Subject: Camera aircraft for our film dealers

Hello,

We make camera supports and sell them through specialist film-equipment dealers. Their customers now want aerial shots with the camera they already own. Please design an octocopter camera drone with a stabilised gimbal. We expect to sell 200 a year. It is a premium product: a steady picture and a safe return matter more than the last saving, but dealers must be able to change damaged parts.

The camera is a full-frame DSLR with a 24-105 mm f/4 lens, 1.62 kg together. The body is 152 mm wide and 115 mm high, with a 1/4-20 UNC tripod socket and an ISO 518 shoe. The lens is 83 mm in diameter and reaches 107 mm ahead of its mount. The camera must look all the way round, tilt from 10° up to straight down, and stay level while the aircraft leans 25°. Pan and tilt should reach 120°/s. With the camera level, at 24 mm and 16:9, nothing of the aircraft may be in shot from 10 seconds after take-off.

It should hover for 0.21 hours (about 12½ minutes) on the 22.2 V packs our dealers stock, and land with charge left. Take-off mass is 12.5 kg at most. In flight it may measure 1.65 m across. For the van it must fit a space of 600 x 500 mm, 750 mm high; the propellers may come off.

Crews fly over sets. One failed motor or flight controller must not end the flight. If everything fails, including the supply, it must come down at 6 m/s or less. It lands on grass, so keep 80 mm free under the camera. It flies in dry weather from 0 to 40 °C and waits in full sun.

We have mills, lathes, a router, sheet-metal and welding benches and printers. Outside suppliers do casting, extrusion, moulding, springs, finishing and circuit boards.

Regards,
Product manager

---

**What the flight asks for**

The mass limit gives a weight of 12.5 × 9.81 = 123 N. A hard landing at 3 g puts 3 × 123 / 2 = 184 N on each of two legs. The mass budget is 10.6 kg. Adding up the pieces and wiring gives about 11.3 kg, so I check endurance at 11.3 kg and strength at 12.5 kg.

**Decisions**

1. **Eight rotors in one plane.** Four stacked pairs would be narrower, but need about a fifth more power. Hover takes 1,320 W at 10.6 kg, and power rises with mass to the power 1.5, so 11.3 kg takes 1,450 W. Stacked, that becomes 1,740 W, or 365 Wh in 0.21 h. Two 8 Ah packs hold 2 × 8 × 22.2 = 355 Wh.

2. **370 mm propellers on a 550 mm radius.** Tips pass 51 mm apart and the span is 1,470 mm. The limit would allow 420 mm propellers, but their arms could not hang folded above the floor (decision 3). I estimate 28 N per rotor at full throttle, 224 N in all, or 1.8 times the greatest weight.

3. **Arms that fold down.** Folded sideways, an arm 398 mm long from hinge to motor would reach about 450 mm from the middle, which is far too wide. Folded down, the motor pods hang 9 mm above the floor. Full thrust makes 28 × 0.398 = 11 N m at the hinge. It presses the arm's shoulder on the bracket's bridge, about 18 mm above the hinge, with some 600 N. The spring catch therefore carries only the arm's own weight. It also drops into a notch and holds the folded arm.

4. **Phenolic laminate for plates and tubes.** It doesn't conduct, which matters round a board that passes 168 A, and it weighs half as much as aluminium at the same section. Carbon laminate is stiffer, but it conducts and shields aerials. The 25 × 22 mm arm tube sees 28 × 344 / 614 = 16 MPa at the socket's mouth. The price is flex: about 7 mm at full thrust with a modulus of 7 GPa.

5. **Legs that swing out of the picture.** Fixed legs would be in shot at every turn. The skid touches down 75 mm outboard of the leg's pivot, so a hard landing makes 184 × 0.075 = 14 N m. A servo and crank would have to hold that through its gears, unless the crank stopped exactly at its dead centre. Instead a bronze nut on an M4 screw works a fork on the leg. With the leg down, the fork's slot lies only 6° off the nut's path, a wedge that locks itself. The cheeks take the roughly 1,400 N at the nut, not the screw. Lifting is hardest with the leg level: about 0.5 N m on an effective 9 mm is 55 N, against 100 N rated. A tension spring helps. The nut's 17 mm at 2.3 mm/s takes 7.4 s.

6. **A direct motor on each gimbal axis.** Gears or belts would bring play into the picture. Slots trim the balance along and across the lens; 2 kg held within 0.5 mm asks for only 0.01 N m. The 20 ohm winding gives 0.21 N m rated. Turning about 0.02 kg m² in pan, it reaches 120°/s in 0.2 s. The roll drive carries about 2.3 kg overhung by 113 mm. Its bearings stand 24 mm apart, so the front one sees 23 × (113 + 24) / 24 = 130 N. At the 8 mm of the other drives, load and wobble would be about three times as great.

7. **Packs on the damped frame.** Camera, gimbal and packs, about 5.4 kg, stand on sixteen silicone dampers at 3.3 N each. The packs' mass steadies the frame. The rubber is squeezed, so it can't pull out of its plates.

8. **A spring-launched parachute.** Gas cartridges need replacing and special transport. A spring of about 125 N throws 0.4 kg of piston and canopy. A servo draws the latch pin: at a friction of 0.1 on two faces this takes 25 N on a 10 mm horn, 0.25 N m of its 0.35 N m rating. At 70 °C the acetal piston grows by 0.5 mm, half its play. The riser forks to four arm brackets, so the aircraft hangs level.

9. **Two autopilots and a reserve.** Each autopilot has its own converter and satellite receiver. The power board hands the motors to the one that is alive, and keeps a charge that fires the parachute without any supply. Each arm has a 25 A fuse.

10. **Wires through the axes.** Arm looms run inside the tubes, gripped by a gland at the root. Capsule slip rings serve pan and tilt; at roll the wires twist in a 7 mm bore.

**Bought parts**

Motors, propellers, gear motors, bearings, slip rings, autopilots, radios, packs, canopy and servo are bought. At 200 a year none repays its own development.

**Making**

- Flat laminate is routed; tubes are sawn and drilled in jigs.
- The 1,600 arm brackets a year repay an extrusion die. Each is a slice of a hat section, with its hinge holes reamed in line.
- Shafts, cups, pins and nuts are turned from bar, so their features are concentric.
- The gimbal's arms, ears and cage are milled flat from two sides.
- Dampers, skid sleeves and the parachute lid are moulded.

**Assembly and service**

1. Wire each arm on the bench, then bond tube and socket and pin the arm into its bracket.
2. Build retracts, legs, masts and launcher.
3. Build the three drives, then cage, yoke, post and damped frame round them.
4. Fit power board, retracts and autopilots to the lower plate, then the arms.
5. Hang the gimbal; fit legs, masts and radios.
6. Close with the upper plate and launcher; pack the canopy.
7. Strap in the packs and fit the propellers last.

An arm comes off with its screws, a cable tie and two plugs; every other arm also has an eye bolt for the parachute. A drive's cup, stator and board are changed as one.

**Check against the brief**

- Camera, 1.62 kg, UNC socket and ISO 518 shoe: met.
- Look all round; 10° up to straight down: met, with 360° each way, and 25° up to 120° down.
- Level at 25° of lean: met. When the camera looks the way the aircraft leans, that needs 25° of upward tilt. The stop pin's slot in the idler ear allows just that; a slot for 15° would let the lens dip by 10°. The eyecup then clears the roll stop pin by 5 mm, so the camera may be trimmed back by 5 mm at most, not by the 12 mm that its slots allow. A view 10° up can be held only to 15° of lean in that direction. Looking across the lean there are 30° of roll each way.
- 120°/s: met by calculation; drives set for 145°/s.
- Nothing in shot: missed, in the hover in four directions. With the legs up, the skids' ends stand 23° above the lens axis, seen from the lens front, and the picture's half-height at 24 mm is also 23°. The lens sees from a point further back, so the ends show at the upper edge when the camera looks straight at them, and more so when the aircraft leans that way. A lean of a few degrees towards the view brings the propellers into shot too. The legs must swing higher; how far, clear of pods and propellers, has to be worked out from the point the lens sees from, and the leg springs with their upper eyes must move out of the leg holders' way. For the lean I know no cheap cure, so a question to you: may level shots at 24 mm be kept to the hover in calm air?
- Within 10 s of take-off: the legs are up in 7.4 s, by calculation; with 10° more swing it would be 8.1 s.
- 0.21 h with charge left: not shown yet. At 11.3 kg 14% is left by calculation, but the hover power is an estimate and packs at 0 °C give less. Both have to be measured; if too little is left, the packs must be warmed before take-off or the mass cut. At 12.5 kg the packs would be empty, so mass must be watched.
- 12.5 kg: met, at about 11.3 kg.
- 1.65 m across: met, 1.47 m.
- Van space: met, 527 × 444 × 641 mm, with propellers off and the gimbal parked between two arms.
- One motor lost: to be tested. The other seven need 17.5 N each on average, of 28 N.
- One flight controller lost: covered by the second; changeover to be tested.
- 6 m/s: 5.6 m/s at 12.5 kg, or 5.8 m/s in air at 40 °C, with 3.8 m² and an assumed drag coefficient of 1.7; to be tested. Without supply, raised legs stay up and the camera strikes the ground first. Whether the reserve can also lower them in time has to be worked out before release.
- 80 mm under the camera: met with the camera level, 88 mm under its cables. Tilted down, the lens comes to about 43 mm from the ground, so the camera must be level for landing. The gimbal controller is to level it by itself whenever the legs go down, and to refuse to tilt down until they are up again; this has still to be programmed and tested.
- Dry weather, 0 to 40 °C, sun: piston play allows for sun; the rest to be tested. Nothing is sealed against rain.
- Steady picture: to be tested. With 0.28 kg at its end, an arm swings at just under 20 Hz, which the autopilot's tuning must avoid.
- Cost: not costed.

Three more trade-offs are mine. Pulling the battery plugs is the only way to isolate the aircraft, as there is no main fuse or stop button. Each battery lead needs a fuse at the pack that carries 84 A for ten seconds and, if the other pack drops out, the whole hover until landing: 1,690 W at 12.5 kg, or 76 A. Plug and socket are rated for only 45 A continuously, so they must be larger too. The lead is only 70 mm long, so the fuse's place and a longer lead have to be worked out. A stop on the pilot's transmitter is to cut all eight throttles at the power board; that function isn't in the model yet. The pilot must set it before anyone reaches past the propellers, and in the air it must also fire the parachute. Full throttle, at 168 A, exceeds the plugs' continuous 90 A and is allowed for ten seconds only. The skids' foam stands only 0.4 mm lower than the metal tees, so a hard landing on tarmac will scratch them.

The model below still lacks the higher swing of the legs, the fuses at the packs, the larger plugs and the transmitter's stop. I won't release it without them.

design.py (build123d, millimetres) builds the pieces and their assembly, and ends with product, the parts list, where each made piece names the folder of its shop programs. Its other words: bodies: what moves as one, the first standing still; joins: how the copies of a body hold; joints: a tree, each at 0 in the pose drawn; stops: copies that meet at the end of a range; loops: pins that close a linkage; couples: gears, screws, belts and cables; springs: their two ends; cables: drawn only; order: each copy with the way it comes from, and how far; show: about six seconds of the product at work; yearly: how many are made in a year; spec: the ratings, loads, sizes and flows of such a product; drives: what moves each axis; tools: tool points with their payload; balances: it walks, flies, swims or balances; harnesses: wires and cables with their ends, holds and runs, cut to length. Part 1 of 4:

FILE: design.py
"""Octocopter camera drone: folding arms, retracting legs, parachute and a three-axis gimbal."""
from math import atan, cos, degrees, hypot, pi, radians, sin, sqrt, tan

from build123d import *

# Every screw in metal goes in with thread locker
# In an outline or a profile a third number rounds that corner, and a negative one chamfers it.

# Threads and fits
PITCH = {2: 0.4, 2.5: 0.45, 3: 0.5, 4: 0.7}
CLEAR = {2: 2.4, 2.5: 2.9, 3: 3.4, 4: 4.5}
CAP_HEAD = {2: (3.8, 1.5), 2.5: (4.5, 2), 3: (5.5, 2.5), 4: (7, 3)}  # ISO 4762: diameter, key
BUTTON_HEAD = {2: (3.5, 1.3, 1.3), 2.5: (4.7, 1.4, 1.5), 3: (5.7, 1.65, 2), 4: (7.6, 2.2, 2.5)}  # ISO 7380: diameter, height, key
SUNK_HEAD = 2.24  # ISO 10642: head over thread diameter
NUT = {2: (4, 1.6), 3: (5.5, 2.4)}  # ISO 4032: flats, height
TUBE_D, SOCKET_D, SOCKET_BORE = 25, 28, 25.1
TUBE_WALL, MAST_WALL, CROSS_D, CROSS_HOLE = 1.5, 1, 5, 5.1

# Legs: x outward, y along the skid, origin on the pivot
LEG_R, LEG_LEN, LEG_LEAN, LEG_SWING = 173, 392, 11, 75
SKID_D, SKID_LEN = 18, 440
SLEEVE_D, SLEEVE_LEN, SLEEVE_AT = 26, 80, (-182, -54, 54, 182)
TEE_TOP, TEE_SEAT, TEE_SCREW = 34, 11, 26
HOLDER_END, HOLDER_NECK, HOLDER_SEAT, HOLDER_SCREW, HOLDER_W = -46, -20, -24, -35, 18
FORK_GAP, FORK_FLOOR, FORK_PLAY, FORK_TOE, FORK_TIP, FORK_CROWN, NECK_HALF = 8.4, -16, 0.03, 13, (10.5, 14), 18.7, 8
RETRACT_H, RETRACT_W, RETRACT_NOSE, RETRACT_TAIL, CHEEK_T = 21, 18.2, 15, -58, 3
CHEEK_SCREWS = [(11.5, 17.5), (-18, 17.5), (-54, 2)]
RETRACT_SCREWS = [(x, y) for x in (-29.5, -44) for y in (-6, 6)]
PILLAR_X, PILLAR_WEB, PILLAR_FOOT, PILLAR_SCREWS = (-52, -23.5), 6, 6, [(x, 0) for x in (-48, -39, -30)]
LEAD_Z, LEAD_D, LEAD_LEN, TRUNNION_D, TRUNNION_FLATS, PIVOT_D, PIVOT_END_D = 10.5, 4, 72.5, 6, 5, 6.5, 5
NUT_X, WEDGE, LEG_STOP_Z = 9, 6, -10.5  # with the leg down the fork's slot lies 6 degrees off the nut's way, and locks itself
FORK_OFFSET = LEAD_Z * cos(radians(WEDGE)) - NUT_X * sin(radians(WEDGE))
NUT_UP = (LEAD_Z * cos(radians(WEDGE + LEG_SWING)) - FORK_OFFSET) / sin(radians(WEDGE + LEG_SWING))
NUT_TRAVEL = NUT_X - NUT_UP
GEARMOTOR_D, GEARMOTOR_LEN, GEARMOTOR_HOLES, MOTOR_WALL = 16, 28, (-5.5, 5.5), 9.5
THRUST_D, THRUST_LEN, THRUST_SEAT, THRUST_PLAY = 6, 4, 6.3, 0.03
EYE_X, EYE_Y, EYE_LEN, EYE_HOLE, EYE_D, EYE_ON_LEG = 28, 7, 8.5, 6.2, 6, -217
LEG_SPRING_D, LEG_SPRING_WIRE = 4.5, 0.7

# Heights
PLATE_T, HUB_GAP, DOUBLER_T = 2, 34, 3
PIVOT_Z = SLEEVE_D / 2 + LEG_LEN * cos(radians(LEG_LEAN))
HUB_Z = PIVOT_Z + RETRACT_H
DECK_Z = HUB_Z + PLATE_T
ARM_Z = DECK_Z + HUB_GAP / 2
ROOF_Z = DECK_Z + HUB_GAP + PLATE_T

# Arms: x outward, origin on the tube's axis above the hinge, or under the motor
ARM_ANGLES, LEG_ANGLES, CORNER_ANGLES = [22.5 + 45 * k for k in range(8)], (-90, 90), (-45, 45, 135, 225)
MOTOR_R, HINGE_R, HINGE_Z, HINGE_D, HINGE_LEN, FOLD = 550, 152, -5, 5, 12, 90
BRACKET_BACK, BRACKET_FRONT, BRACKET_IN, BRACKET_OUT, FOOT_OUT, FOOT_T, BRIDGE_Z = -22, 5, 13, 19, 26, 4.5, 12
FOOT_SCREWS = [(x, y) for x in (-17, -5) for y in (-22.5, 22.5)]
TOP_SCREWS = [(-12, -8), (-12, 8)]
LOOM_TIE, BRIDLE_X = [(-34, -4), (-34, 4)], -16.5
CATCH_X, CATCH_Z, CATCH_D, CATCH_T, CATCH_TRAVEL, CATCH_HALF, SAFETY_HOLE = -8, 6.5, 5.5, 4, 4.4, 19.2, (1.5, 10.2)
CATCH_SEAT, CATCH_SPRING_D, CATCH_WIRE, RAMP_X, RAMP_ANGLE, NOTCH_WIDE = -21, 3, 0.35, -1.4, 35, 3.6
CATCH_SPRING_LEN = CATCH_X - CATCH_D / 2 - CATCH_SEAT
EAR_R, EAR_GAP, TANG_HALF, TANG_END, COLLAR_D = 10, 16, 12.9, 14, 29.5
LEDGE_Z, ROOT_BACK = CATCH_Z - CATCH_T / 2, -14
TAIL_R = hypot(EAR_R, LEDGE_Z - HINGE_Z)
ARM_START, ARM_LEN, ARM_HOLE, ROOT_END = 170, 352, 17, 54
ROOT_BORE, LOOM_D, GLAND_X, GLAND_T, GLAND_GRIP = 15, 7.8, 12, 5, 0.3
POD_D, POD_H, POD_WALL, POD_FLOOR, POD_SCREWS = 51, 16.5, 1.2, 1.5, [(0, -20), (0, 20)]
MOUNT_LOW, MOUNT_TOP, MOUNT_END, WIRE_PORT_Z, LEAD_SLOT_X, LEAD_PITCH = -1, 3, -56, -6.6, 19.5, 5
MOUNT_SEAT = ARM_START + ARM_LEN - MOTOR_R
MOTOR_PCD, MOTOR_D, MOTOR_H, BELL_GROOVES = 25, 49, 35.5, (10.6, 14.7, 18.8, 22.9)
ESC_D, ESC_NOTCH, LEAD_HOLE, BOARD_T, PAD_T = 46, 8.2, 1.9, 1.6, 0.5
ESC_SCREWS = [(x, side * y) for x, y in ((16, 12.5), (-9, 18)) for side in (-1, 1)]  # two beside the transistors
PROP_PITCH, PROP_HUB_T, PROP_SCREWS, WASHER_D, WASHER_T = 127, 4, [(-6, 0), (6, 0)], 19, 2
PROP_ANGLES = (105, -27, 22, 67, -62, -20, 22, 71)
BLADE = [(8, 15, 3.6, 0), (18, 17, 3.2, 0.45), (36, 29, 2.8, 0.85), (60, 37, 2.5, 1), (100, 34, 2.1, 1), (140, 26, 1.6, 1), (172, 18, 1.2, 1), (185, 9, 0.8, 1)]  # radius, chord, thickness, share of pitch
AEROFOIL = [(0, 0, 0), (0.05, 0.5, 0.7), (0.5, 1.9, 0.6), (1, 0, 0)]  # control points of each skin, as shares of chord, camber and thickness

# Hub
HUB_R, NOTCH_W, EAR_END, SCALLOP_R, LOBE_R = 154, 31, 190, 88, 150
NOTCH_R = HINGE_R - COLLAR_D / 2 - HINGE_Z
LEAD_WINDOW = (118, 143, -22, 22)
GROMMETS, GROMMET_HOLE = [(24, -112), (-24, 112), (-120, 0)], 9
POWER_D, POWER_TONGUE, POWER_POST_R, SPACER_H = 200, (106, 25), 78, 4
INLET_POSTS, MIDDLE_POST = [(x, y) for x in (59, 76) for y in (-16, 16)], (4, 0)
POWER_Z = DECK_Z + SPACER_H + BOARD_T
PILOT, PILOT_Y, TAPE_T = (60, 34, 20), 35, 1
RADIO, RADIO_R, RECEIVER_ANGLE, TELEMETRY_ANGLE = (20, 36, 13), 141, 135, 225
DATA_WHIP, CONTROL_WHIP = 166, 110
LIGHT_ANGLE, LIGHT_R, LIGHT_FOOT_T, LIGHT_SCREWS = -45, 145, 4, [(0, -13.5), (0, 13.5)]
INLET_PIN_X, INLET_Y, INLET, PLUG_GRIP = 92, (-12, 12), (20, 21, 10), 0.03  # XT90
INLET_X, INLET_PINS, INLET_PIN_HOLE = INLET_PIN_X + 24.6, (-5.45, 5.45), 3.8  # XT90PW; its two anchor lugs are left off

# Masts
MAST_R, MAST_FOOT_H, MAST_SEAT, MAST_D, MAST_LEN, ROD_D, ROD_LEN, ROD_IN = 157, 32, 14, 6, 133, 3.9, 76, 20
PUCK_D, PUCK_H, PUCK_SEAT_H, PUCK_SEAT_IN, PUCK_CASE_PCD = 50, 11, 11, 8, 42
MAST_FOOT_D, MAST_FLANGE_D, MAST_FLANGE_T, MAST_SCREWS, PUCK_SCREWS = 14, 46, 3, [(2.5, -20), (2.5, 20)], [(-4, -10), (-4, 10)]

# Parachute: origin on the upper plate
CAN_D, CAN_WALL, CAN_LEN, CHUTE_POST_R, CHUTE_POST_H, BASE_T, BASE_FLOOR, SPIGOT_H = 100, 1.5, 150, 57, 17, 7, 3, 10
CAN_Z = CHUTE_POST_H + BASE_T
CAN_BORE = CAN_D - 2 * CAN_WALL
CLAMP_ANGLE, TETHER_ANGLE, RISER_ANGLE, TETHER_Z = -93, 35, 225, 116
BRIDLE_ARMS, RISER_D, RISER_EXIT, PISTON_CORD_X, PISTON_CORD_D = (0, 2, 4, 6), 4, 165, 24, 2  # arms counted from 0
BOSS_D, BOSS_H, RELEASE_Z, RELEASE_D, GROOVE_X = 20, 10, 11.5, 4, 13.5
ARMING_D, ARMING_NECK, ARMING_STEM, ARMING_COLLAR, ARMING_TIP, ARMING_CONE, OVERTRAVEL = 12, 5, 8, 17, -8, 4, 0.3
RELEASE_Y, ARMING_GROOVE = (ARMING_NECK + RELEASE_D) / 2 + 0.1, RELEASE_D + 2 * OVERTRAVEL
ARMING_STOP = CHUTE_POST_H + BASE_FLOOR + OVERTRAVEL - RELEASE_Z
EJECT_D, EJECT_WIRE, EJECT_LEN, PISTON_T, CANOPY_H = 80, 4, 40, 6, 97.5
PISTON_R, PISTON_BORE_R, PISTON_SKIRT, PISTON_RIM = CAN_BORE / 2 - 0.5, 46.4, 25, 32  # the play lets the acetal grow in the sun
LID_SKIRT, LID_WALL, LID_GRIP = 10, 4.5, 0.6
PISTON_Z = CHUTE_POST_H + BASE_FLOOR + EJECT_LEN
LID_THROW = 2 * CAN_LEN  # the lid flies ahead of piston and canopy
HORN_R, HORN_SWING, SERVO, SERVO_OFFSET, SERVO_SCREWS = 10, 90, (35, 15, 29), 10, (-11, 31)
SERVO_AT = (GROOVE_X + HORN_R * sin(radians(HORN_SWING / 2)), RELEASE_Y - 8.5)

# Damper frame: origin on the floor of a bridge, or on the frame's top face
CLUSTER_Z, FRAME_T, CORNER, RAIL_W, TAB_TOP, PAN_BLOCK, PAN_BLOCK_T = HUB_Z - 67, 5, 89, 13, 2, 42, 7
FRAME_Z = CLUSTER_Z + TAB_TOP + FRAME_T
CORNERS = [(CORNER, -CORNER), (CORNER, CORNER), (-CORNER, CORNER), (-CORNER, -CORNER)]
DAMPER_PITCH, DAMPER_D, DAMPER_H, DAMPER_NECK, DAMPER_BORE, DAMPER_Z, DAMPER_PLATE = 19, 16.5, 13, 8, 5, 7, 40
DAMPERS = [(x * DAMPER_PITCH / 2, y * DAMPER_PITCH / 2) for x in (-1, 1) for y in (-1, 1)]
BLOCK_T, BLOCK_SCREWS, TAB_SCREWS, ARCH_HALF, ARCH_T, STEM_D, STEM_HOLE = 6, [(0, -16), (0, 16)], [(0, 36), (0, 46)], 28, 4, 6, 9
BLOCK_Z, DAMPER_POST_LEN = DAMPER_Z + DAMPER_H + PLATE_T, HUB_Z - CLUSTER_Z - DAMPER_Z
PACK, MAT_T, STRAP_X, STRAP_W = (200, 59, 39), 3, (-73, 73), 16
FENCE_X, FENCE_HALF, FENCE_H, FENCE_SCREWS = PACK[0] / 2 + 1, 34, 10, (-26, 0, 26)
SENDER, SENDER_AT, CONTROLLER, CONTROLLER_AT = (30, 18, 34), (-10, -94), (28, 8, 28), (10, -27)
SMA_D, SMA_LEN, SMA_PITCH, SENDER_SMA, RADIO_SMA = 6.35, 5, 0.706, (10, -SENDER[1] / 2, 19), (RADIO[0] / 2, 0, 7)

# Gimbal drives: z from the output end of the neck toward the cup
DRIVE_D, DRIVE_LEN, NECK_D, NECK_LEN, CUP_START, CUP_FLOOR = 42, 38.5, 26, 10, 12, 34.3
STATOR_D, STATOR_Z, STATOR_LEN, ROTOR_D, ROTOR_BORE = 38, 17, 12, 23, 10
MAGNET_D, MAGNET_T = 17, 2
DRIVE_BEARING, IDLER_BEARING, BEARING_Z = (12, 14.9, 21, 5), (10, 12.9, 19, 5), 8  # 6801, 6800: bore, race, outside, width
PRESS = 0.008  # interference of the bearings' rings
ROLL_REACH = 16  # the roll drive's neck is so much longer, to part its bearings under the overhung camera
SEAT_R, JOURNAL_R = (DRIVE_BEARING[2] - PRESS) / 2, (DRIVE_BEARING[0] + PRESS) / 2
FLANGE_D, FLANGE_FACE, FLANGE_PCD, PILOT_D, SHAFT_BORE, NUT_PITCH = 25, -5, 19, 10, 7, 0.75
CARRIER_PCD, CUP_PCD, CUP_SCREW_Z, CUP_SCREW_ANGLES, DRIVER_SCREWS = 32, 24, 14.5, (0, 120, 240), [(0, -15), (0, 15)]
CUP_GROOVE_Z, CUP_GROOVE_W, CUP_GROOVE_D = 22, 2, 40.8
CLIP_BORE, CLIP_T, CLIP_W, CLIP_LOOP = 2.4, 2, 6, (0, 6, 2.2)
DRIVER_D, DRIVER_HOLE, DRIVER_T, SLIP_D, SLIP_LEN = 36, 8, 0.8, 6.5, 12

# Gimbal: x along the lens, origin where the roll and tilt axes cross
PAN, ROLL, GIMBAL_DROP = -45, -3, 200
AHEAD, PAN_TRIM, ROLL_TRIM, CAMERA_TRIM = 21, 4, 4, 12  # the axes cross ahead of the pan axis, which balances it; slots trim each axis
ROLL_RANGE, TILT_RANGE, OVERRUN = 30, (-25, 120), 3  # padded pins stop both axes a little past their ranges
HEAD_Z = GIMBAL_DROP - FRAME_T - PAN_BLOCK_T - DRIVE_LEN + FLANGE_FACE
POST_W, HEAD_T, HEAD_SCREWS, ROLL_SCREWS, STRUT_SCREWS = 18, 10, (-26, -41), (44, 74), [(-57, 137), (-111, 94)]
BAR_X, BAR_T, BAR_H, BAR_SCREWS = -102, 8, 26, (-8, 8)
ROLL_X = BAR_X - BAR_T / 2 + FLANGE_FACE - ROLL_REACH
ROLL_FLANGE_SCREWS = [(x, y) for x in (-3.5, 3.5) for y in (-9, 9)]
ROLL_PIN, ROLL_PAD_D, TILT_PIN, TILT_PAD_D, TILT_PIN_R = (5, 40), 8, (4, 10), 7, 15
ROLL_PIN_R = (BAR_H + ROLL_PAD_D) / 2 / cos(radians(ROLL_RANGE + OVERRUN))
CAGE_X, CAGE_T, CAGE_LEFT, CAGE_RIGHT, CAGE_TOP, CAGE_LOW, EAR_T, EAR_TOP, EAR_LOW = 19, 8, -88, 76, 73, -56, 4, 20, -26
EAR_SCREWS, SHELF_SCREWS, STRAP_SCREWS = (14, -20), (-24, -18, 28, 34), (0, 10)
DRIVE_Y, IDLER_Y, IDLER_T = CAGE_RIGHT + EAR_T - FLANGE_FACE, CAGE_LEFT - EAR_T - 1, 6
CAP_D, CAP_LEN, CAP_STUB, CAP_FLUTES, CAP_SCREWS = 36, 19, 27, 8, [(0, -14), (0, 14)]
LENS_X, LENS_Y, LENS_Z, LENS_HOLE, CAMERA_BASE, TRIPOD_X, SHOE_X, SHOE_Z = -2, 5, -6, 90, -38, -34, -42, 73
BAYONET = [(0, -4), (27, -4), (27, -2), (25, -2), (25, 0)]  # EF lens mount, its lugs as one rim
SHELF_T, SHOE_STRAP_T = 5, 2.5
BOX_Y, BOX_Z, BOX, BOX_H, BOX_WALL, BOX_SCREWS, SENSOR_BOARD = -66, -4, 40, 11, 1.5, [(13, 13), (-13, -13)], 35

# Boards: places of their plugs and pads, and the nets from pin 1 on
ESC_IN_X, ESC_PADS, PILOT_SOCKET_R, PILOT_PLUG, PUCK_PLUG = -19.3, (-5.2, -2.1, 2.1, 5.2), 92, (5, PILOT[1] / 2, 4), (0, PILOT[1] / 2, 15)
OUTLET_R, OUTLET_PINS, OUTLET_PIN_HOLE, THROTTLE_R, THROTTLE_ASIDE = 72, (-3.6, 3.6), 2.7, 84, 13  # XT60PW and JST GH of each arm
DRIVER_PLUG, STATOR_PADS, SENSOR_PLUGS = (13.2, 0), (-14.8, 2), [(4, -8), (-3, 2), (-3, 10)]
RADIO_PLUG, LIGHT_PLUG, SENDER_PLUG, CAMERA_JACKS = (-RADIO[0] / 2, 0, 8), (-6.5, 0, 5), (-SENDER[0] / 2, 3, 10), [(-30, 60, -20), (-42, 60, -20)]
CONTROLLER_PLUGS = [(10, (-5.5, 0, 0)), (4, (8.5, 0, 0)), (4, (-CONTROLLER[0] / 2, 0, 6.5)), (8, (-CONTROLLER[0] / 2, 0, 18))]  # pins, place
PHASES, ARM_NETS, CAN_NETS, VIDEO_NETS, REMOTE_NETS = "UVW", ["GND", "GND", "VBAT", "PWM"], ["CANH", "CANL"], ["VIDEO", "VIDEO_RETURN"], ["FOCUS", "SHUTTER", "GND"]
BUS_NETS = ["VBAT", "GND", *CAN_NETS]
FEED_NETS = [*[net for branch in ("PAN", "ROLL", "TILT", "VIDEO") for net in (f"VBAT_{branch}", "GND")], "GIMBAL_TX", "GIMBAL_RX"]
HUB_SOCKETS = {"receiver": ("J5", (-65, 65), RECEIVER_ANGLE, ["+5V_RC", "GND", "SBUS", "RSSI"]), "telemetry": ("J6", (-65, -65), TELEMETRY_ANGLE, ["+5V_DATA", "GND", "UPLINK", "DOWNLINK"]),
               "light": ("J7", (65, -65), LIGHT_ANGLE, ["+5V_LIGHT", "GND", *CAN_NETS]), "gimbal": ("J8", (-92, 0), 180, FEED_NETS), "latch": ("J9", (48, -32), 90, ["LATCH", "+5V_LATCH", "GND"]),
               "leg 1": ("J21", (14, -80), -90, ["LEG1_A", "LEG1_B"]), "leg 2": ("J22", (-14, 80), 90, ["LEG2_A", "LEG2_B"])}  # reference, place, way out, nets

# Turned profiles: radius, height
ROOT_PROFILE = [(ROOT_BORE / 2, ROOT_BACK), (17.5, ROOT_BACK), (17.5, 8), (COLLAR_D / 2, 11), (COLLAR_D / 2, 17), (SOCKET_D / 2, 20), (SOCKET_D / 2, ROOT_END, -0.4),
                (SOCKET_BORE / 2, ROOT_END, -0.5), (SOCKET_BORE / 2, ARM_START - HINGE_R), (ROOT_BORE / 2, ARM_START - HINGE_R, -1)]
CATCH_PROFILE = [(0, -25), (1.5, -25, -0.4), (1.5, -CATCH_HALF), (CATCH_D / 2, -CATCH_HALF), (CATCH_D / 2, CATCH_HALF), (1.5, CATCH_HALF), (1.5, 25, -0.4), (0, 25)]
KNOB_PROFILE = [(0, 0), (4, 0, -0.5), (4, 7, 1.5), (0, 7)]
WASHER_PROFILE = [(2.1, 0), (WASHER_D / 2, 0), (WASHER_D / 2, WASHER_T, -0.8), (2.1, WASHER_T)]
TEE_PROFILE = [(0, -TEE_SEAT), (SOCKET_D / 2, -TEE_SEAT, 5), (SOCKET_D / 2, TEE_TOP, -0.4), (SOCKET_BORE / 2, TEE_TOP, -0.5), (SOCKET_BORE / 2, TEE_SEAT), (0, TEE_SEAT)]
TRUNNION_PROFILE = [(0, -12), (TRUNNION_D / 2, -12, -0.3), (TRUNNION_D / 2, -4), (4, -4), (4, 4), (TRUNNION_D / 2, 4), (TRUNNION_D / 2, 12, -0.3), (0, 12)]
PIVOT_HALF = RETRACT_W / 2 + CHEEK_T - 0.2
PIVOT_PROFILE = [(0, -PIVOT_HALF), (PIVOT_END_D / 2 - 0.02, -PIVOT_HALF, -0.3), (PIVOT_END_D / 2 - 0.02, -RETRACT_W / 2), (PIVOT_D / 2 - 0.02, -RETRACT_W / 2),
                 (PIVOT_D / 2 - 0.02, RETRACT_W / 2), (PIVOT_END_D / 2 - 0.02, RETRACT_W / 2), (PIVOT_END_D / 2 - 0.02, PIVOT_HALF, -0.3), (0, PIVOT_HALF)]
THRUST_PROFILE = [(0, 0), (THRUST_D / 2, 0), (THRUST_D / 2, THRUST_LEN), (0, THRUST_LEN)]
CROSS_PROFILE = [(0, -SOCKET_D / 2), (CROSS_D / 2, -SOCKET_D / 2, -0.3), (CROSS_D / 2, SOCKET_D / 2, -0.3), (0, SOCKET_D / 2)]
EYE_PROFILE = [(0, 0), (EYE_D / 2, 0), (EYE_D / 2, EYE_LEN, -0.4), (0, EYE_LEN)]
MAST_FOOT_PROFILE = [(0, 0), (MAST_FLANGE_D / 2, 0), (MAST_FLANGE_D / 2, MAST_FLANGE_T), (MAST_FOOT_D / 2, MAST_FLANGE_T), (MAST_FOOT_D / 2, MAST_SEAT), (4.5, MAST_FOOT_H), (0, MAST_FOOT_H)]
PUCK_SEAT_PROFILE = [(0, 0), (3.5, 0), (5, PUCK_SEAT_H - 2), (15, PUCK_SEAT_H - 2, -0.5), (15, PUCK_SEAT_H), (0, PUCK_SEAT_H)]
CHUTE_POST_PROFILE = [(0, 0), (4.5, 0), (4.5, CHUTE_POST_H, -0.3), (0, CHUTE_POST_H)]
ARMING_PROFILE = [(0, ARMING_TIP), (ARMING_D / 2 - 2.5, ARMING_TIP), (ARMING_D / 2, ARMING_TIP + ARMING_CONE), (ARMING_D / 2, ARMING_STOP), (ARMING_COLLAR / 2, ARMING_STOP),
                  (ARMING_COLLAR / 2, ARMING_STOP + 3), (ARMING_STEM / 2, ARMING_STOP + 3, 1), (ARMING_STEM / 2, PISTON_Z - RELEASE_Z, -0.3), (0, PISTON_Z - RELEASE_Z)]
PISTON_PROFILE = [(CLEAR[4] / 2, 0), (EJECT_D / 2 + 0.5, 0), (EJECT_D / 2 + 0.5, -3), (PISTON_BORE_R, -3), (PISTON_BORE_R, -PISTON_SKIRT), (PISTON_R, -PISTON_SKIRT, -0.6),
                  (PISTON_R, PISTON_RIM, -0.6), (PISTON_BORE_R, PISTON_RIM), (PISTON_BORE_R, PISTON_T), (CLEAR[4] / 2, PISTON_T)]
RELEASE_PROFILE = [(0, -8), (RELEASE_D / 2, -8, -1), (RELEASE_D / 2, BOSS_D / 2), (5, BOSS_D / 2, -0.3), (5, 17), (0, 17)]
RELEASE_GROOVE = 2.15
DAMPER_POST_PROFILE = [(0, 0), (STEM_D / 2, 0, -0.3), (STEM_D / 2, 28), (5.5, 30.5), (5.5, DAMPER_POST_LEN, -0.3), (0, DAMPER_POST_LEN)]
CUP_PROFILE = [(STATOR_D / 2 + 0.02, CUP_START, -0.4), (DRIVE_D / 2, CUP_START, -0.4), (DRIVE_D / 2, DRIVE_LEN, -1), (SLIP_D / 2 + 0.05, DRIVE_LEN), (SLIP_D / 2 + 0.05, CUP_FLOOR),
               (18.3, CUP_FLOOR), (18.3, STATOR_Z + STATOR_LEN), (STATOR_D / 2 + 0.02, STATOR_Z + STATOR_LEN)]
RING_NUT_PROFILE = [(0, 0), (7.2, 0), (9, 0.8), (9, 3.8, -0.3), (0, 3.8)]
IDLER_PROFILE = [(SHAFT_BORE / 2, -EAR_T), (PILOT_D / 2 + 0.015, -EAR_T, -0.4), (PILOT_D / 2 + 0.015, 0), (6.25, 0), (6.25, 1), (5 + PRESS / 2, 1), (5 + PRESS / 2, 6, -0.4), (SHAFT_BORE / 2, 6)]

ADD, CUT, KEEP = Mode.ADD, Mode.SUBTRACT, Mode.INTERSECT
X, Y, Z = Vector(1, 0, 0), Vector(0, 1, 0), Vector(0, 0, 1)
STANDING = (Align.CENTER, Align.CENTER, Align.MIN)


# Features

def polar(r, angle, across=0):
    a = radians(angle)
    return r * cos(a) - across * sin(a), r * sin(a) + across * cos(a)


def circle_of(pcd, count, start=0):
    return [polar(pcd / 2, start + 360 * k / count) for k in range(count)]


def level(points, z):
    return [(x, y, z) for x, y in points]


def both_sides(points):
    """Half an outline, completed by its mirror image across the first axis."""
    return [*points, *[(p[0], -p[1], *p[2:]) for p in reversed(points)]]


def oblong(u0, u1, v0, v1, r=0):
    return [(u0, v0, r), (u1, v0, r), (u1, v1, r), (u0, v1, r)]


def outline(points, plane=Plane.XY):
    with BuildSketch(plane) as sketch:
        Polygon(*[p[:2] for p in points], align=None)
        for u, v, size in (p for p in points if len(p) > 2 and p[2]):
            corner = sketch.vertices().sort_by_distance((u, v, 0))[0]
            if size > 0:
                fillet(corner, size)
            else:
                chamfer(corner, -size)
    return sketch.sketch


def prism(points, start, end, plane=Plane.XY, mode=ADD):
    extrude(outline(points, plane.offset(start)), end - start, dir=plane.z_dir, mode=mode)


def turned(profile, mode=ADD):
    revolve(outline(profile, Plane.XZ), Axis.Z, mode=mode)


def slot(a, b, width, start, end, plane=Plane.XY, mode=CUT):
    with BuildSketch(plane.offset(start)) as sketch:
        SlotCenterPoint(((a[0] + b[0]) / 2, (a[1] + b[1]) / 2), b, width)
    extrude(sketch.sketch, end - start, dir=plane.z_dir, mode=mode)


def boss(d, length, places, along=Z, mode=ADD):
    with Locations(*[Plane(p, z_dir=along) for p in places]):
        Cylinder(d / 2, length, align=STANDING, mode=mode)


def drilled(d, depth, places, along=Z):
    boss(d, depth, places, along, CUT)


def lead_in(d, size, places, along=Z):
    with Locations(*[Plane(p, z_dir=along) for p in places]):
        Cone(d / 2 + size, d / 2, size, align=STANDING, mode=CUT)


def tapped(m, depth, places, along=Z):
    """A blind thread, with its core hole two and a half pitches deeper."""
    drilled(m, depth, places, along)
    drilled(m - PITCH[m], depth + 2.5 * PITCH[m], places, along)


def countersunk(m, depth, places, along=Z):
    drilled(CLEAR[m], depth, places, along)
    lead_in(CLEAR[m], (SUNK_HEAD * m - CLEAR[m]) / 2, places, along)


def ring(outside, bore, start, end):
    turned(oblong(bore / 2, outside / 2, start, end))


def socket(pins, at, out, row):
    """The mouth of a JST GH socket in a bought unit."""
    with Locations(Plane(at, x_dir=row, z_dir=-out)):
        Box(1.25 * pins + 1.6, 4.4, 3, align=STANDING, mode=CUT)


def cased(size, edge=1.5):
    """A closed case that stands on z = 0."""
    prism(oblong(-size[0] / 2, size[0] / 2, -size[1] / 2, size[1] / 2, edge), 0, size[2])


# Hub

def on_arms(points):
    return [polar(HINGE_R + x, a, y) for a in ARM_ANGLES for x, y in points]


def power_posts():
    return [*[polar(POWER_POST_R, a) for a in CORNER_ANGLES], *INLET_POSTS, MIDDLE_POST]


def make_lower_plate():
    with BuildPart() as plate:
        with BuildSketch() as sketch:
            Circle(HUB_R)
            Rectangle(RETRACT_W + 2 * CHEEK_T + 4, 2 * EAR_END)
            with PolarLocations(NOTCH_R + 15, len(ARM_ANGLES), ARM_ANGLES[0]):  # the folded arms stop here
                Rectangle(30, NOTCH_W, mode=CUT)
            fillet(sketch.vertices(), 2)
            with Locations((0, -60), (0, 60)):
                SlotOverall(70, 22, mode=CUT)
            with Locations((-84, 0), (84, 0)):
                SlotOverall(70, 6, rotation=90, mode=CUT)
        extrude(amount=PLATE_T)
        prism(oblong(*LEAD_WINDOW, 5), 0, PLATE_T, mode=CUT)
        drilled(CLEAR[3], PLATE_T, level(on_arms(FOOT_SCREWS + LOOM_TIE), 0))
        drilled(CLEAR[3], PLATE_T, level([polar(LEG_R + x, a, y) for a in LEG_ANGLES for x, y in RETRACT_SCREWS], 0))
        drilled(CLEAR[3], PLATE_T, level(power_posts(), 0))
        drilled(CLEAR[3], PLATE_T, level([polar(LIGHT_R, LIGHT_ANGLE, y) for _, y in LIGHT_SCREWS], 0))
        drilled(CLEAR[4], PLATE_T, level(CORNERS, 0))
        drilled(GROMMET_HOLE, PLATE_T, level(GROMMETS, 0))
    return plate.part


def make_upper_plate():
    between = {a: (*polar(LOBE_R if (a + 22.5) % 180 in LEG_ANGLES else SCALLOP_R, a + 22.5), 22) for a in ARM_ANGLES}
    star = [p for a in ARM_ANGLES for p in ((*polar(LOBE_R, a, -BRACKET_OUT), 4), (*polar(LOBE_R, a, BRACKET_OUT), 4), between[a])]
    x, y = SERVO_AT[0] + SERVO_OFFSET, SERVO_AT[1]
    with BuildPart() as plate:
        prism(star, 0, PLATE_T)
        prism(oblong(x - SERVO[0] / 2 - 0.3, x + SERVO[0] / 2 + 0.3, y - SERVO[1] / 2 - 1, y + SERVO[1] / 2 + 1, 2), 0, PLATE_T, mode=CUT)
        drilled(CLEAR[2], PLATE_T, [(SERVO_AT[0] + s, y, 0) for s in SERVO_SCREWS])
        drilled(CLEAR[3], PLATE_T, level(on_arms(TOP_SCREWS), 0))
        drilled(CLEAR[4], PLATE_T, level([polar(CHUTE_POST_R, a) for a in CORNER_ANGLES], 0))
        drilled(CLEAR[3], PLATE_T, level([polar(LEG_R + x, a, y) for a in LEG_ANGLES for x, y in PILLAR_SCREWS], 0))
        drilled(CLEAR[4], PLATE_T, level([polar(HINGE_R + BRIDLE_X, ARM_ANGLES[k]) for k in BRIDLE_ARMS], 0))
    return plate.part


def make_leg_doubler():
    with BuildPart() as plate:
        prism(both_sides([(-56, 14, 4), (-17, 32, 6), (EYE_X + 4.5, 13, 4)]), 0, DOUBLER_T)
        drilled(CLEAR[3], DOUBLER_T, level([*RETRACT_SCREWS, (EYE_X, EYE_Y), *[(MAST_R - LEG_R + x, y) for x, y in MAST_SCREWS]], 0))
    return plate.part


def make_leg_pillar():
    """Hands the leg's moment to both hub plates."""
    top = HUB_GAP - DOUBLER_T
    with BuildPart() as pillar:
        prism(oblong(*PILLAR_X, -RETRACT_W / 2, RETRACT_W / 2, 1), 0, PILLAR_FOOT)
        prism(oblong(*PILLAR_X, -PILLAR_WEB / 2, PILLAR_WEB / 2), PILLAR_FOOT, top)
        drilled(CLEAR[3], PILLAR_FOOT, level(RETRACT_SCREWS, 0))
        tapped(3, 8, level(PILLAR_SCREWS, top), -Z)
    return pillar.part


def make_power_board():
    reach, half = POWER_TONGUE
    with BuildPart() as board:
        with BuildSketch() as sketch:
            Circle(POWER_D / 2)
            with Locations((reach / 2, 0)):
                Rectangle(reach, 2 * half)
            fillet([v for v in sketch.vertices() if v.X > 0], 2)
        extrude(amount=BOARD_T)
        drilled(3.2, BOARD_T, level(power_posts(), 0))
        drilled(OUTLET_PIN_HOLE, BOARD_T, level([polar(OUTLET_R, a, y) for a in ARM_ANGLES for y in OUTLET_PINS], 0))
        drilled(INLET_PIN_HOLE, BOARD_T, [(INLET_PIN_X, y + pin, 0) for y in INLET_Y for pin in INLET_PINS])
    return board.part


def make_autopilot_pad():
    with BuildPart() as pad:
        cased((PILOT[0] - 4, PILOT[1] - 4, TAPE_T), 3)
    return pad.part


def make_light_foot():
    with BuildPart() as foot:
        cased((14, 33, LIGHT_FOOT_T), 2)
        drilled(CLEAR[3], LIGHT_FOOT_T, level(LIGHT_SCREWS, 0))
    return foot.part


# Arms

def make_root_bracket():
    low, top = -HUB_GAP / 2, HUB_GAP / 2
    with BuildPart() as bracket:
        prism(bracket_section(), BRACKET_BACK, BRACKET_FRONT, Plane.YZ)
        drilled(HINGE_D - 0.02, 2 * BRACKET_OUT, [(0, -BRACKET_OUT, HINGE_Z)], Y)
        drilled(1.8, 2 * BRACKET_OUT, [(SAFETY_HOLE[0], -BRACKET_OUT, SAFETY_HOLE[1])], Y)
        prism(oblong(CATCH_X - CATCH_D / 2 - CATCH_TRAVEL, CATCH_X + CATCH_D / 2, LEDGE_Z - 0.06, LEDGE_Z + CATCH_T + 0.04, 1.25), -BRACKET_OUT, BRACKET_OUT, Plane.XZ, CUT)
        drilled(CATCH_SPRING_D + 0.3, BRACKET_FRONT - CATCH_SEAT, [(BRACKET_FRONT, s * (BRACKET_IN + BRACKET_OUT) / 2, CATCH_Z) for s in (-1, 1)], -X)
        drilled(3, FOOT_T, level(FOOT_SCREWS, low))
        drilled(3, top - BRIDGE_Z, level(TOP_SCREWS, BRIDGE_Z))
        drilled(4, top - BRIDGE_Z, [(BRIDLE_X, 0, BRIDGE_Z)])
    return bracket.part


def bracket_section():
    low, top = -HUB_GAP / 2, HUB_GAP / 2
    half = [(BRACKET_IN, BRIDGE_Z, 0.5), (BRACKET_IN, low, 0.5), (FOOT_OUT, low, 0.5), (FOOT_OUT, low + FOOT_T, 0.5), (BRACKET_OUT, low + FOOT_T, 1), (BRACKET_OUT, top, 1)]
    return [*half, *[(-y, z, r) for y, z, r in reversed(half)]]


def make_root_socket():
    """The catch bar lies flat on the ears' ledges. As the arm folds it rides round their tails and drops into a notch, whose roof hooks over its ramp"""
    low = HINGE_Z - EAR_R
    folded = [Vector(CATCH_X + RAMP_X, LEDGE_Z + CATCH_T - HINGE_Z) + polar(step, -RAMP_ANGLE, 0.1 - NOTCH_WIDE / 2) for step in (0, 5.2)]
    with BuildPart() as root:
        revolve(outline([(p[1], p[0], *p[2:]) for p in ROOT_PROFILE]), Axis.X)
        with BuildSketch(Plane.XZ) as side:
            with Locations((0, HINGE_Z)):
                Circle(TAIL_R)
                Polygon((0, 0), (0, LEDGE_Z - HINGE_Z), (-2 * EAR_R, LEDGE_Z - HINGE_Z), polar(2 * TAIL_R, 180 + RAMP_ANGLE), align=None, mode=KEEP)
            add(outline([(ROOT_END, -low), (BRACKET_FRONT, -low), (BRACKET_FRONT, LEDGE_Z), (-EAR_R, LEDGE_Z), (-EAR_R, low, EAR_R), (ROOT_END, low)]))
        extrude(side.sketch, 20, both=True, mode=KEEP)
        slot(*[(-p.Y, HINGE_Z + p.X) for p in folded], NOTCH_WIDE, -20, 20, Plane.XZ)
        for side in (-1, 1):
            prism(oblong(ROOT_BACK, TANG_END, side * TANG_HALF, side * 20), -20, 20, mode=CUT)
        prism(oblong(ROOT_BACK, BRACKET_FRONT, -EAR_GAP / 2, EAR_GAP / 2), -20, 20, mode=CUT)
        drilled(HINGE_D + 0.03, 2 * TANG_HALF, [(0, -TANG_HALF, HINGE_Z)], Y)
        cross_hole((ARM_START + ARM_HOLE - HINGE_R, 0, 0), Z)
    return root.part


def cross_hole(at, along):
    drilled(CROSS_HOLE, SOCKET_D + 2, [Vector(at) - along * (SOCKET_D / 2 + 1)], along)


def make_cross_bush():
    """Pins a tube in its socket."""
    with BuildPart() as bush:
        turned(CROSS_PROFILE)
        for side in (-1, 1):
            tapped(3, 8, [(0, 0, side * SOCKET_D / 2)], Z * -side)
    return bush.part


def make_loom_gland():
    """Grips the loom in the root socket, so that folding doesn't reach its solder joints."""
    with BuildPart() as gland:
        ring(ROOT_BORE + GLAND_GRIP, LOOM_D, 0, GLAND_T)
    return gland.part


def make_catch_bar():
    run, fall = polar(CATCH_D, -RAMP_ANGLE)
    with BuildPart() as bar:
        turned(CATCH_PROFILE)
        Box(2 * CATCH_D, CATCH_T, 4 * CATCH_HALF, mode=KEEP)
        prism([(RAMP_X, CATCH_T / 2), (RAMP_X + run, CATCH_T / 2 + fall), (RAMP_X + run, CATCH_T / 2)], -BRACKET_IN - 0.3, BRACKET_IN + 0.3, mode=CUT)
    return bar.part


def make_catch_knob():
    with BuildPart() as knob:
        turned(KNOB_PROFILE)
        drilled(3, 7, [(0, 0, 0)])
        drilled(3.2, 1.5, [(0, 0, 0)])  # clears the run-out of the bar's thread
    return knob.part


def make_catch_spring():
    with BuildPart() as spring:
        ring(CATCH_SPRING_D, CATCH_SPRING_D - 2 * CATCH_WIRE, 0, CATCH_SPRING_LEN)
    return spring.part


def cross_drilled_tube(d, length, holes):
    with BuildPart() as tube:
        ring(d, d - 2 * TUBE_WALL, 0, length)
        drilled(CROSS_HOLE, d, [(-d / 2, 0, z) for z in holes], X)
    return tube.part


def make_arm_tube():
    return cross_drilled_tube(TUBE_D, ARM_LEN, (ARM_HOLE, ARM_LEN - ARM_HOLE))


def make_motor_mount():
    thick, edge = MOUNT_TOP - MOUNT_LOW, -POD_D / 2
    with BuildPart() as mount:
        with BuildSketch(Plane.XY.offset(MOUNT_LOW)):
            Circle(POD_D / 2)
            Polygon(*both_sides([polar(POD_D / 2, 118), (edge, POD_D / 2 * tan(radians(31)))]), align=None)
        extrude(amount=thick)
        boss(SOCKET_D, edge - MOUNT_END, [(MOUNT_END, 0, 0)], X)
        drilled(SOCKET_BORE, MOUNT_SEAT - MOUNT_END, [(MOUNT_END, 0, 0)], X)
        lead_in(SOCKET_BORE, 0.5, [(MOUNT_END, 0, 0)], X)
        drilled(10, edge - MOUNT_SEAT, [(MOUNT_SEAT, 0, WIRE_PORT_Z)], X)
        cross_hole((MOUNT_SEAT - ARM_HOLE, 0, 0), Z)
        drilled(9, thick, [(0, 0, MOUNT_LOW)])
        countersunk(3, thick, level(circle_of(MOTOR_PCD, 4, 45), MOUNT_LOW))  # motor base: four M3 on 25
        drilled(3, thick, level(POD_SCREWS, MOUNT_LOW))
        drilled(2, thick, level(ESC_SCREWS, MOUNT_LOW))
        slot((LEAD_SLOT_X, -LEAD_PITCH), (LEAD_SLOT_X, LEAD_PITCH), 6, MOUNT_LOW, MOUNT_TOP)
    return mount.part


def make_pod_cover():
    with BuildPart() as cover:
        boss(POD_D, POD_H, [(0, 0, 0)])
        with BuildSketch(Plane.XY.offset(POD_FLOOR)) as room:
            Circle(POD_D / 2 - POD_WALL)
            with Locations(*[(x, 1.25 * y) for x, y in POD_SCREWS]):
                SlotCenterToCenter(10, 7.2, rotation=90, mode=CUT)
            fillet([v for v in room.vertices() if abs(v.Y) > 22], 2.5)
        extrude(amount=POD_H, mode=CUT)
        prism(oblong(-POD_D / 2, -20, -8, 8), 4, POD_H, mode=CUT)
        countersunk(3, POD_H, level(POD_SCREWS, 0))
    return cover.part


def esc_blank(thick):
    with BuildSketch() as sketch:
        Circle(ESC_D / 2)
        with Locations(*[(x, 1.25 * y) for x, y in POD_SCREWS]):
            SlotCenterToCenter(10, ESC_NOTCH, rotation=90, mode=CUT)
        fillet([v for v in sketch.vertices() if abs(v.Y) > 22], 2)
    extrude(sketch.sketch, thick)
    drilled(2.2, thick, level(ESC_SCREWS, 0))


def make_speed_controller():
    with BuildPart() as board:
        esc_blank(BOARD_T)
        drilled(LEAD_HOLE, BOARD_T, [(LEAD_SLOT_X, k * LEAD_PITCH, 0) for k in (-1, 0, 1)])
    return board.part


def make_controller_pad():
    with BuildPart() as pad:
        esc_blank(PAD_T)
        prism(oblong(LEAD_SLOT_X - 3, ESC_D, -LEAD_PITCH - 3, LEAD_PITCH + 3, 2), 0, PAD_T, mode=CUT)
    return pad.part


def make_prop_washer():
    with BuildPart() as washer:
        turned(WASHER_PROFILE)
        drilled(3.2, WASHER_T, level(PROP_SCREWS, 0))
    return washer.part


# Legs

def make_retract_body():
    wall = RETRACT_TAIL + MOTOR_WALL
    side = [(RETRACT_NOSE, RETRACT_H), (RETRACT_TAIL, RETRACT_H), (RETRACT_TAIL, -2), (wall, -2), (wall, 16, 2.5), (-27, 16, 2.5), (-23, 14), (-14, 14), (-10, 18, 2.5), (6, 18, 2.5), (10.5, 14.8), (RETRACT_NOSE, 14.8)]
    with BuildPart() as body:
        prism(side, -RETRACT_W / 2, RETRACT_W / 2, Plane.XZ)
        drilled(3, RETRACT_W, [(x, -RETRACT_W / 2, z) for x, z in CHEEK_SCREWS], Y)
        drilled(3, 7.5, level(RETRACT_SCREWS, RETRACT_H), -Z)
        drilled(THRUST_D + 0.2, THRUST_SEAT, [(RETRACT_TAIL, 0, LEAD_Z)], X)
        drilled(LEAD_D + 0.2, MOTOR_WALL, [(RETRACT_TAIL, 0, LEAD_Z)], X)
        drilled(CLEAR[2], MOTOR_WALL + 1, [(RETRACT_TAIL, y, LEAD_Z) for y in GEARMOTOR_HOLES], X)
    return body.part


def leg_stop():
    return polar(-NECK_HALF - PIVOT_D / 2 + 0.02, LEG_LEAN, LEG_STOP_Z)


def make_retract_cheek():
    side = [(RETRACT_NOSE, RETRACT_H), (RETRACT_TAIL, RETRACT_H), (RETRACT_TAIL, -2), (-22, -2, 4), (-13.5, -18, 5), (RETRACT_NOSE, -12, 12)]
    half = TRUNNION_FLATS / 2 + 0.03
    with BuildPart() as cheek:
        prism(side, 0, CHEEK_T)
        prism(oblong(NUT_UP - TRUNNION_D / 2, NUT_X + TRUNNION_D / 2, LEAD_Z - half, LEAD_Z + half, 1.65), 0, CHEEK_T, mode=CUT)
        slot((-44, 8), (-25, 8), 6, 0, CHEEK_T)
        drilled(CLEAR[3], CHEEK_T, level(CHEEK_SCREWS, 0))
        drilled(PIVOT_END_D, CHEEK_T, level([(0, 0), leg_stop()], 0))
        drilled(2, CHEEK_T, [(-15, -2, 0)])
    return cheek.part


def make_leg_holder():
    """The nut lifts the leg by the fork's upper jaw. With the leg down it is wedged between the toe and the cheeks, which take the landing loads"""
    fork, root = WEDGE - LEG_LEAN, sqrt(LEAD_Z ** 2 - FORK_OFFSET ** 2) - 0.2
    jaws = [(*polar(u, fork, v), r) for u, v, r in ((FORK_TOE, 1, 3), (FORK_TOE, FORK_OFFSET, 0), (FORK_TIP[0], FORK_OFFSET, 0), (*FORK_TIP, 0.5), (0, FORK_CROWN, 8))]
    head = [(10.5, HOLDER_NECK - 1), (10.5, HOLDER_NECK), (NECK_HALF, HOLDER_NECK, 2.2), (NECK_HALF, -7, 2.5), *jaws,
            (-NECK_HALF, 3, 8), (-NECK_HALF, HOLDER_NECK, 2.2), (-10.5, HOLDER_NECK), (-10.5, HOLDER_NECK - 1)]
    with BuildPart() as holder:
        prism(head, -HOLDER_W / 2, HOLDER_W / 2, Plane.XZ)
        prism(oblong(-20, 20, -FORK_GAP / 2, FORK_GAP / 2), FORK_FLOOR, 20, mode=CUT)
        slot(polar(root, fork, FORK_OFFSET), polar(FORK_TOE + 3, fork, FORK_OFFSET), TRUNNION_D + 2 * FORK_PLAY, -HOLDER_W / 2, HOLDER_W / 2, Plane.XZ)
        drilled(PIVOT_D, HOLDER_W, [(0, -HOLDER_W / 2, 0)], Y)
        boss(SOCKET_D, HOLDER_NECK - HOLDER_END, [(0, 0, HOLDER_END)])
        drilled(SOCKET_BORE, HOLDER_SEAT - HOLDER_END, [(0, 0, HOLDER_END)])
        lead_in(SOCKET_BORE, 0.5, [(0, 0, HOLDER_END)])
        cross_hole((0, 0, HOLDER_SCREW), X)
    return holder.part


def make_retract_nut():
    with BuildPart() as nut:
        turned(TRUNNION_PROFILE)
        with Locations(*[(0, side * (TRUNNION_FLATS / 2 + 1), end * (HOLDER_W / 2 + 2)) for side in (-1, 1) for end in (-1, 1)]):  # flats that slide in the cheeks
            Box(TRUNNION_D, 2, 4, mode=CUT)
        drilled(LEAD_D, 8, [(-4, 0, 0)], X)
    return nut.part


def make_thrust_collar():
    with BuildPart() as collar:
        turned(THRUST_PROFILE)
        drilled(LEAD_D, THRUST_LEN, [(0, 0, 0)])
    return collar.part


def make_leg_pivot():
    with BuildPart() as pivot:
        turned(PIVOT_PROFILE)
        for side in (-1, 1):
            tapped(3, 8, [(0, 0, side * PIVOT_HALF)], Z * -side)
    return pivot.part


def make_leg_tube():
    start = TEE_SEAT - LEG_LEN
    return cross_drilled_tube(TUBE_D, HOLDER_SEAT - start, (TEE_SCREW - TEE_SEAT, EYE_ON_LEG - start, HOLDER_SCREW - start))


def make_skid_tee():
    with BuildPart() as tee:
        turned(TEE_PROFILE)
        drilled(SKID_D + 0.1, SOCKET_D, [(0, -SOCKET_D / 2, 0)], Y)
        for z in (0, TEE_SCREW):
            cross_hole((0, 0, z), X)
    return tee.part


def make_skid_tube():
    return cross_drilled_tube(SKID_D, SKID_LEN, (SKID_LEN / 2,))


def make_skid_sleeve():
    with BuildPart() as sleeve:
        turned([(SKID_D / 2, -SLEEVE_LEN / 2), (SLEEVE_D / 2, -SLEEVE_LEN / 2, 3), (SLEEVE_D / 2, SLEEVE_LEN / 2, 3), (SKID_D / 2, SLEEVE_LEN / 2)])
    return sleeve.part


def make_spring_eye():
    with BuildPart() as eye:
        turned(EYE_PROFILE)
        drilled(3, EYE_LEN, [(0, 0, 0)])
        drilled(1.5, EYE_D, [(-EYE_D / 2, 0, EYE_HOLE)], X)
    return eye.part

def make_eye_sleeve():
    with BuildPart() as sleeve:
        ring(CROSS_D, 3.2, 0, TUBE_D)
    return sleeve.part


def make_leg_spring():
    with BuildPart() as spring:
        ring(LEG_SPRING_D, LEG_SPRING_D - 2 * LEG_SPRING_WIRE, 0, (SPRING_TOP - SPRING_LOW).length)
    return spring.part


# Masts

def make_mast_foot():
    with BuildPart() as foot:
        turned(MAST_FOOT_PROFILE)
        Box(MAST_FOOT_D + 0.6, 2 * MAST_FLANGE_D, MAST_FOOT_H, align=STANDING, mode=KEEP)
        drilled(MAST_D + 0.1, MAST_FOOT_H - MAST_SEAT, [(0, 0, MAST_SEAT)])
        drilled(3.2, MAST_FLANGE_T, level(MAST_SCREWS, 0))
    return foot.part


def make_mast_tube():
    with BuildPart() as tube:
        ring(MAST_D, MAST_D - 2 * MAST_WALL, 0, MAST_LEN)
    return tube.part


def make_mast_rod():
    with BuildPart() as rod:
        boss(ROD_D, ROD_LEN, [(0, 0, 0)])
    return rod.part


def make_puck_seat():
    with BuildPart() as seat:
        turned(PUCK_SEAT_PROFILE)
        drilled(ROD_D + 0.1, PUCK_SEAT_IN, [(0, 0, 0)])
        countersunk(2, 2, level(PUCK_SCREWS, PUCK_SEAT_H - 2))
    return seat.part


# Parachute

def make_chute_post():
    with BuildPart() as post:
        turned(CHUTE_POST_PROFILE)
        drilled(4, CHUTE_POST_H, [(0, 0, 0)])
    return post.part


def make_chute_base():
    with BuildPart() as base:
        with BuildSketch() as rim:
            Circle(CAN_D / 2 + 1)
            with PolarLocations(CHUTE_POST_R - 5, len(CORNER_ANGLES), CORNER_ANGLES[0]):
                SlotCenterToCenter(10, 12)
            fillet([v for v in rim.vertices() if abs(Vector(v).length - CAN_D / 2 - 1) < 0.01 and abs(v.Y) > 1], 6)
        extrude(amount=BASE_T)
        boss(CAN_BORE - 0.2, SPIGOT_H, [(0, 0, BASE_T)])
        drilled(CAN_BORE - 4, BASE_T + SPIGOT_H, [(0, 0, BASE_FLOOR)])
        prism(oblong(-BOSS_D / 2, BOSS_D / 2, -BOSS_D / 2, BOSS_D / 2, 3), -BOSS_H, 0)
        drilled(20, BASE_FLOOR, level(circle_of(48, 6, 30), 0))  # air follows the piston
        drilled(CLEAR[4], BASE_T, level([polar(CHUTE_POST_R, a) for a in CORNER_ANGLES], 0))
        drilled(ARMING_D + 0.2, BOSS_H + BASE_FLOOR, [(0, 0, -BOSS_H)])
        lead_in(ARMING_D + 0.2, 0.8, [(0, 0, BASE_FLOOR)], -Z)
        # One hole guides the release pin; on the ground a flagged safety pin in the other locks the rod
        drilled(RELEASE_D + 0.1, BOSS_D, [(-BOSS_D / 2, side * RELEASE_Y, RELEASE_Z - CHUTE_POST_H) for side in (-1, 1)], X)
    return base.part


def make_canister():
    with BuildPart() as can:
        ring(CAN_D, CAN_BORE, 0, CAN_LEN)
        drilled(CLEAR[2], CAN_D, [(0, 0, TETHER_Z)], X)
        lead_in(CLEAR[2], 1.15, [(CAN_BORE / 2 - 0.1, 0, TETHER_Z)], X)  # the piston passes the sunk head
    return can.part


def make_piston():
    with BuildPart() as piston:
        turned(PISTON_PROFILE)
        drilled(CLEAR[PISTON_CORD_D], PISTON_T, [(PISTON_CORD_X, 0, 0)])  # its cord is knotted above this hole
    return piston.part


def make_arming_rod():
    """Its collar lands on the base when the groove stands at the pin; the groove runs all round, so it latches however the piston is turned"""
    with BuildPart() as rod:
        turned(ARMING_PROFILE)
        turned(oblong(ARMING_NECK / 2, ARMING_D, -RELEASE_D / 2, ARMING_GROOVE - RELEASE_D / 2), CUT)
        tapped(4, 10, [(0, 0, PISTON_Z - RELEASE_Z)], -Z)
    return rod.part


def make_release_pin():
    with BuildPart() as pin:
        turned(RELEASE_PROFILE)
        turned(oblong(RELEASE_D / 2, 6, GROOVE_X - RELEASE_GROOVE / 2, GROOVE_X + RELEASE_GROOVE / 2), CUT)
    return pin.part


def make_ejection_spring():
    with BuildPart() as spring:
        ring(EJECT_D, EJECT_D - 2 * EJECT_WIRE, 0, EJECT_LEN)
    return spring.part


def make_chute_lid():
    """The canister squeezes its bead, and it comes free at 10 to 20 N. The skirt runs on unbroken behind the riser's groove"""
    r, way_out = CAN_BORE / 2, RISER_EXIT - TETHER_ANGLE
    bead = [(r - 0.6, -LID_SKIRT), (r + LID_GRIP, 2.5 - LID_SKIRT, 2), (r + LID_GRIP, -3.5, 2), (r, -2)]
    with BuildPart() as lid:
        turned([(0, -0.4), (r - LID_WALL, -0.4), (r - LID_WALL, -LID_SKIRT), *bead, (r, 0), (CAN_D / 2, 0), (CAN_D / 2, 1.2, -0.4), (0, 1.2)])
        boss(11, LID_SKIRT, [(*polar(r - 6.5, way_out), 0)], -Z)
        drilled(2, 2, [(r - 8, 0, -0.5)])
        slot(*[polar(r + step, way_out) for step in (-RISER_D / 2, 4)], RISER_D, -LID_SKIRT, 2)
    return lid.part


# Damper frame

def make_damper_post():
    with BuildPart() as post:
        turned(DAMPER_POST_PROFILE)
        tapped(3, 9, [(0, 0, 0)])
        tapped(4, 10, [(0, 0, DAMPER_POST_LEN)], -Z)
    return post.part


def make_damper_seat():
    with BuildPart() as plate:
        cased((DAMPER_PLATE - 4, DAMPER_PLATE - 4, PLATE_T), 8)
        drilled(DAMPER_NECK, PLATE_T, level(DAMPERS, 0))
        drilled(CLEAR[3], PLATE_T, [(0, 0, 0)])
    return plate.part


def make_damper_plate():
    with BuildPart() as plate:
        cased((DAMPER_PLATE - 4, DAMPER_PLATE, PLATE_T), 8)
        drilled(DAMPER_NECK, PLATE_T, level(DAMPERS, 0))
        drilled(STEM_HOLE, PLATE_T, [(0, 0, 0)])
        drilled(CLEAR[3], PLATE_T, level(BLOCK_SCREWS, 0))
    return plate.part


def make_damper():
    """Buttons into both plates by its chamfered lips."""
    half, lip = DAMPER_H / 2, DAMPER_H / 2 + PLATE_T
    with BuildPart() as damper:
        turned(both_sides([(DAMPER_BORE / 2, lip + 2), (6, lip + 2, -1.2), (6, lip), (DAMPER_NECK / 2, lip), (DAMPER_NECK / 2, half), (5.5, half), (DAMPER_D / 2, half - 2.8, 6)]))
    return damper.part


def make_damper_block():
    with BuildPart() as block:
        with BuildSketch() as sketch:
            Circle(RAIL_W / 2)
            RectangleRounded(6.4, DAMPER_PLATE, 1)
            fillet([v for v in sketch.vertices() if 1 < abs(v.Y) < 8], 3.5)
        extrude(amount=BLOCK_T)
        drilled(STEM_HOLE, BLOCK_T, [(0, 0, 0)])
        drilled(CLEAR[3], BLOCK_T, level(BLOCK_SCREWS, 0))
    return block.part


def make_damper_bridge():
    """A closed loop round the dampers, with a tab that reaches under the frame."""
    under, low, tab = BLOCK_Z + BLOCK_T, -3, TAB_SCREWS[1][1] + 5
    side = [(-ARCH_HALF, low, 3), (tab, low, 1), (tab, TAB_TOP), (ARCH_HALF, TAB_TOP, 2.2), (ARCH_HALF, under + ARCH_T, 5), (-ARCH_HALF, under + ARCH_T, 5)]
    with BuildPart() as bridge:
        prism(side, -RAIL_W / 2, RAIL_W / 2, Plane.YZ)
        prism(oblong(ARCH_T - ARCH_HALF, ARCH_HALF - ARCH_T, 0, under, 2.2), -RAIL_W / 2, RAIL_W / 2, Plane.YZ, CUT)
        drilled(STEM_HOLE, 40, [(0, 0, -3)])
        drilled(3, ARCH_T, level(BLOCK_SCREWS, BLOCK_Z + BLOCK_T))
        drilled(6.5, 3, level(BLOCK_SCREWS, 0), -Z)  # lets the screws and their driver through
        drilled(3, 5, level(TAB_SCREWS, TAB_TOP), -Z)
    return bridge.part


def tab_screws():
    return [(x, y - tab * y / CORNER) for x, y in CORNERS for _, tab in TAB_SCREWS]
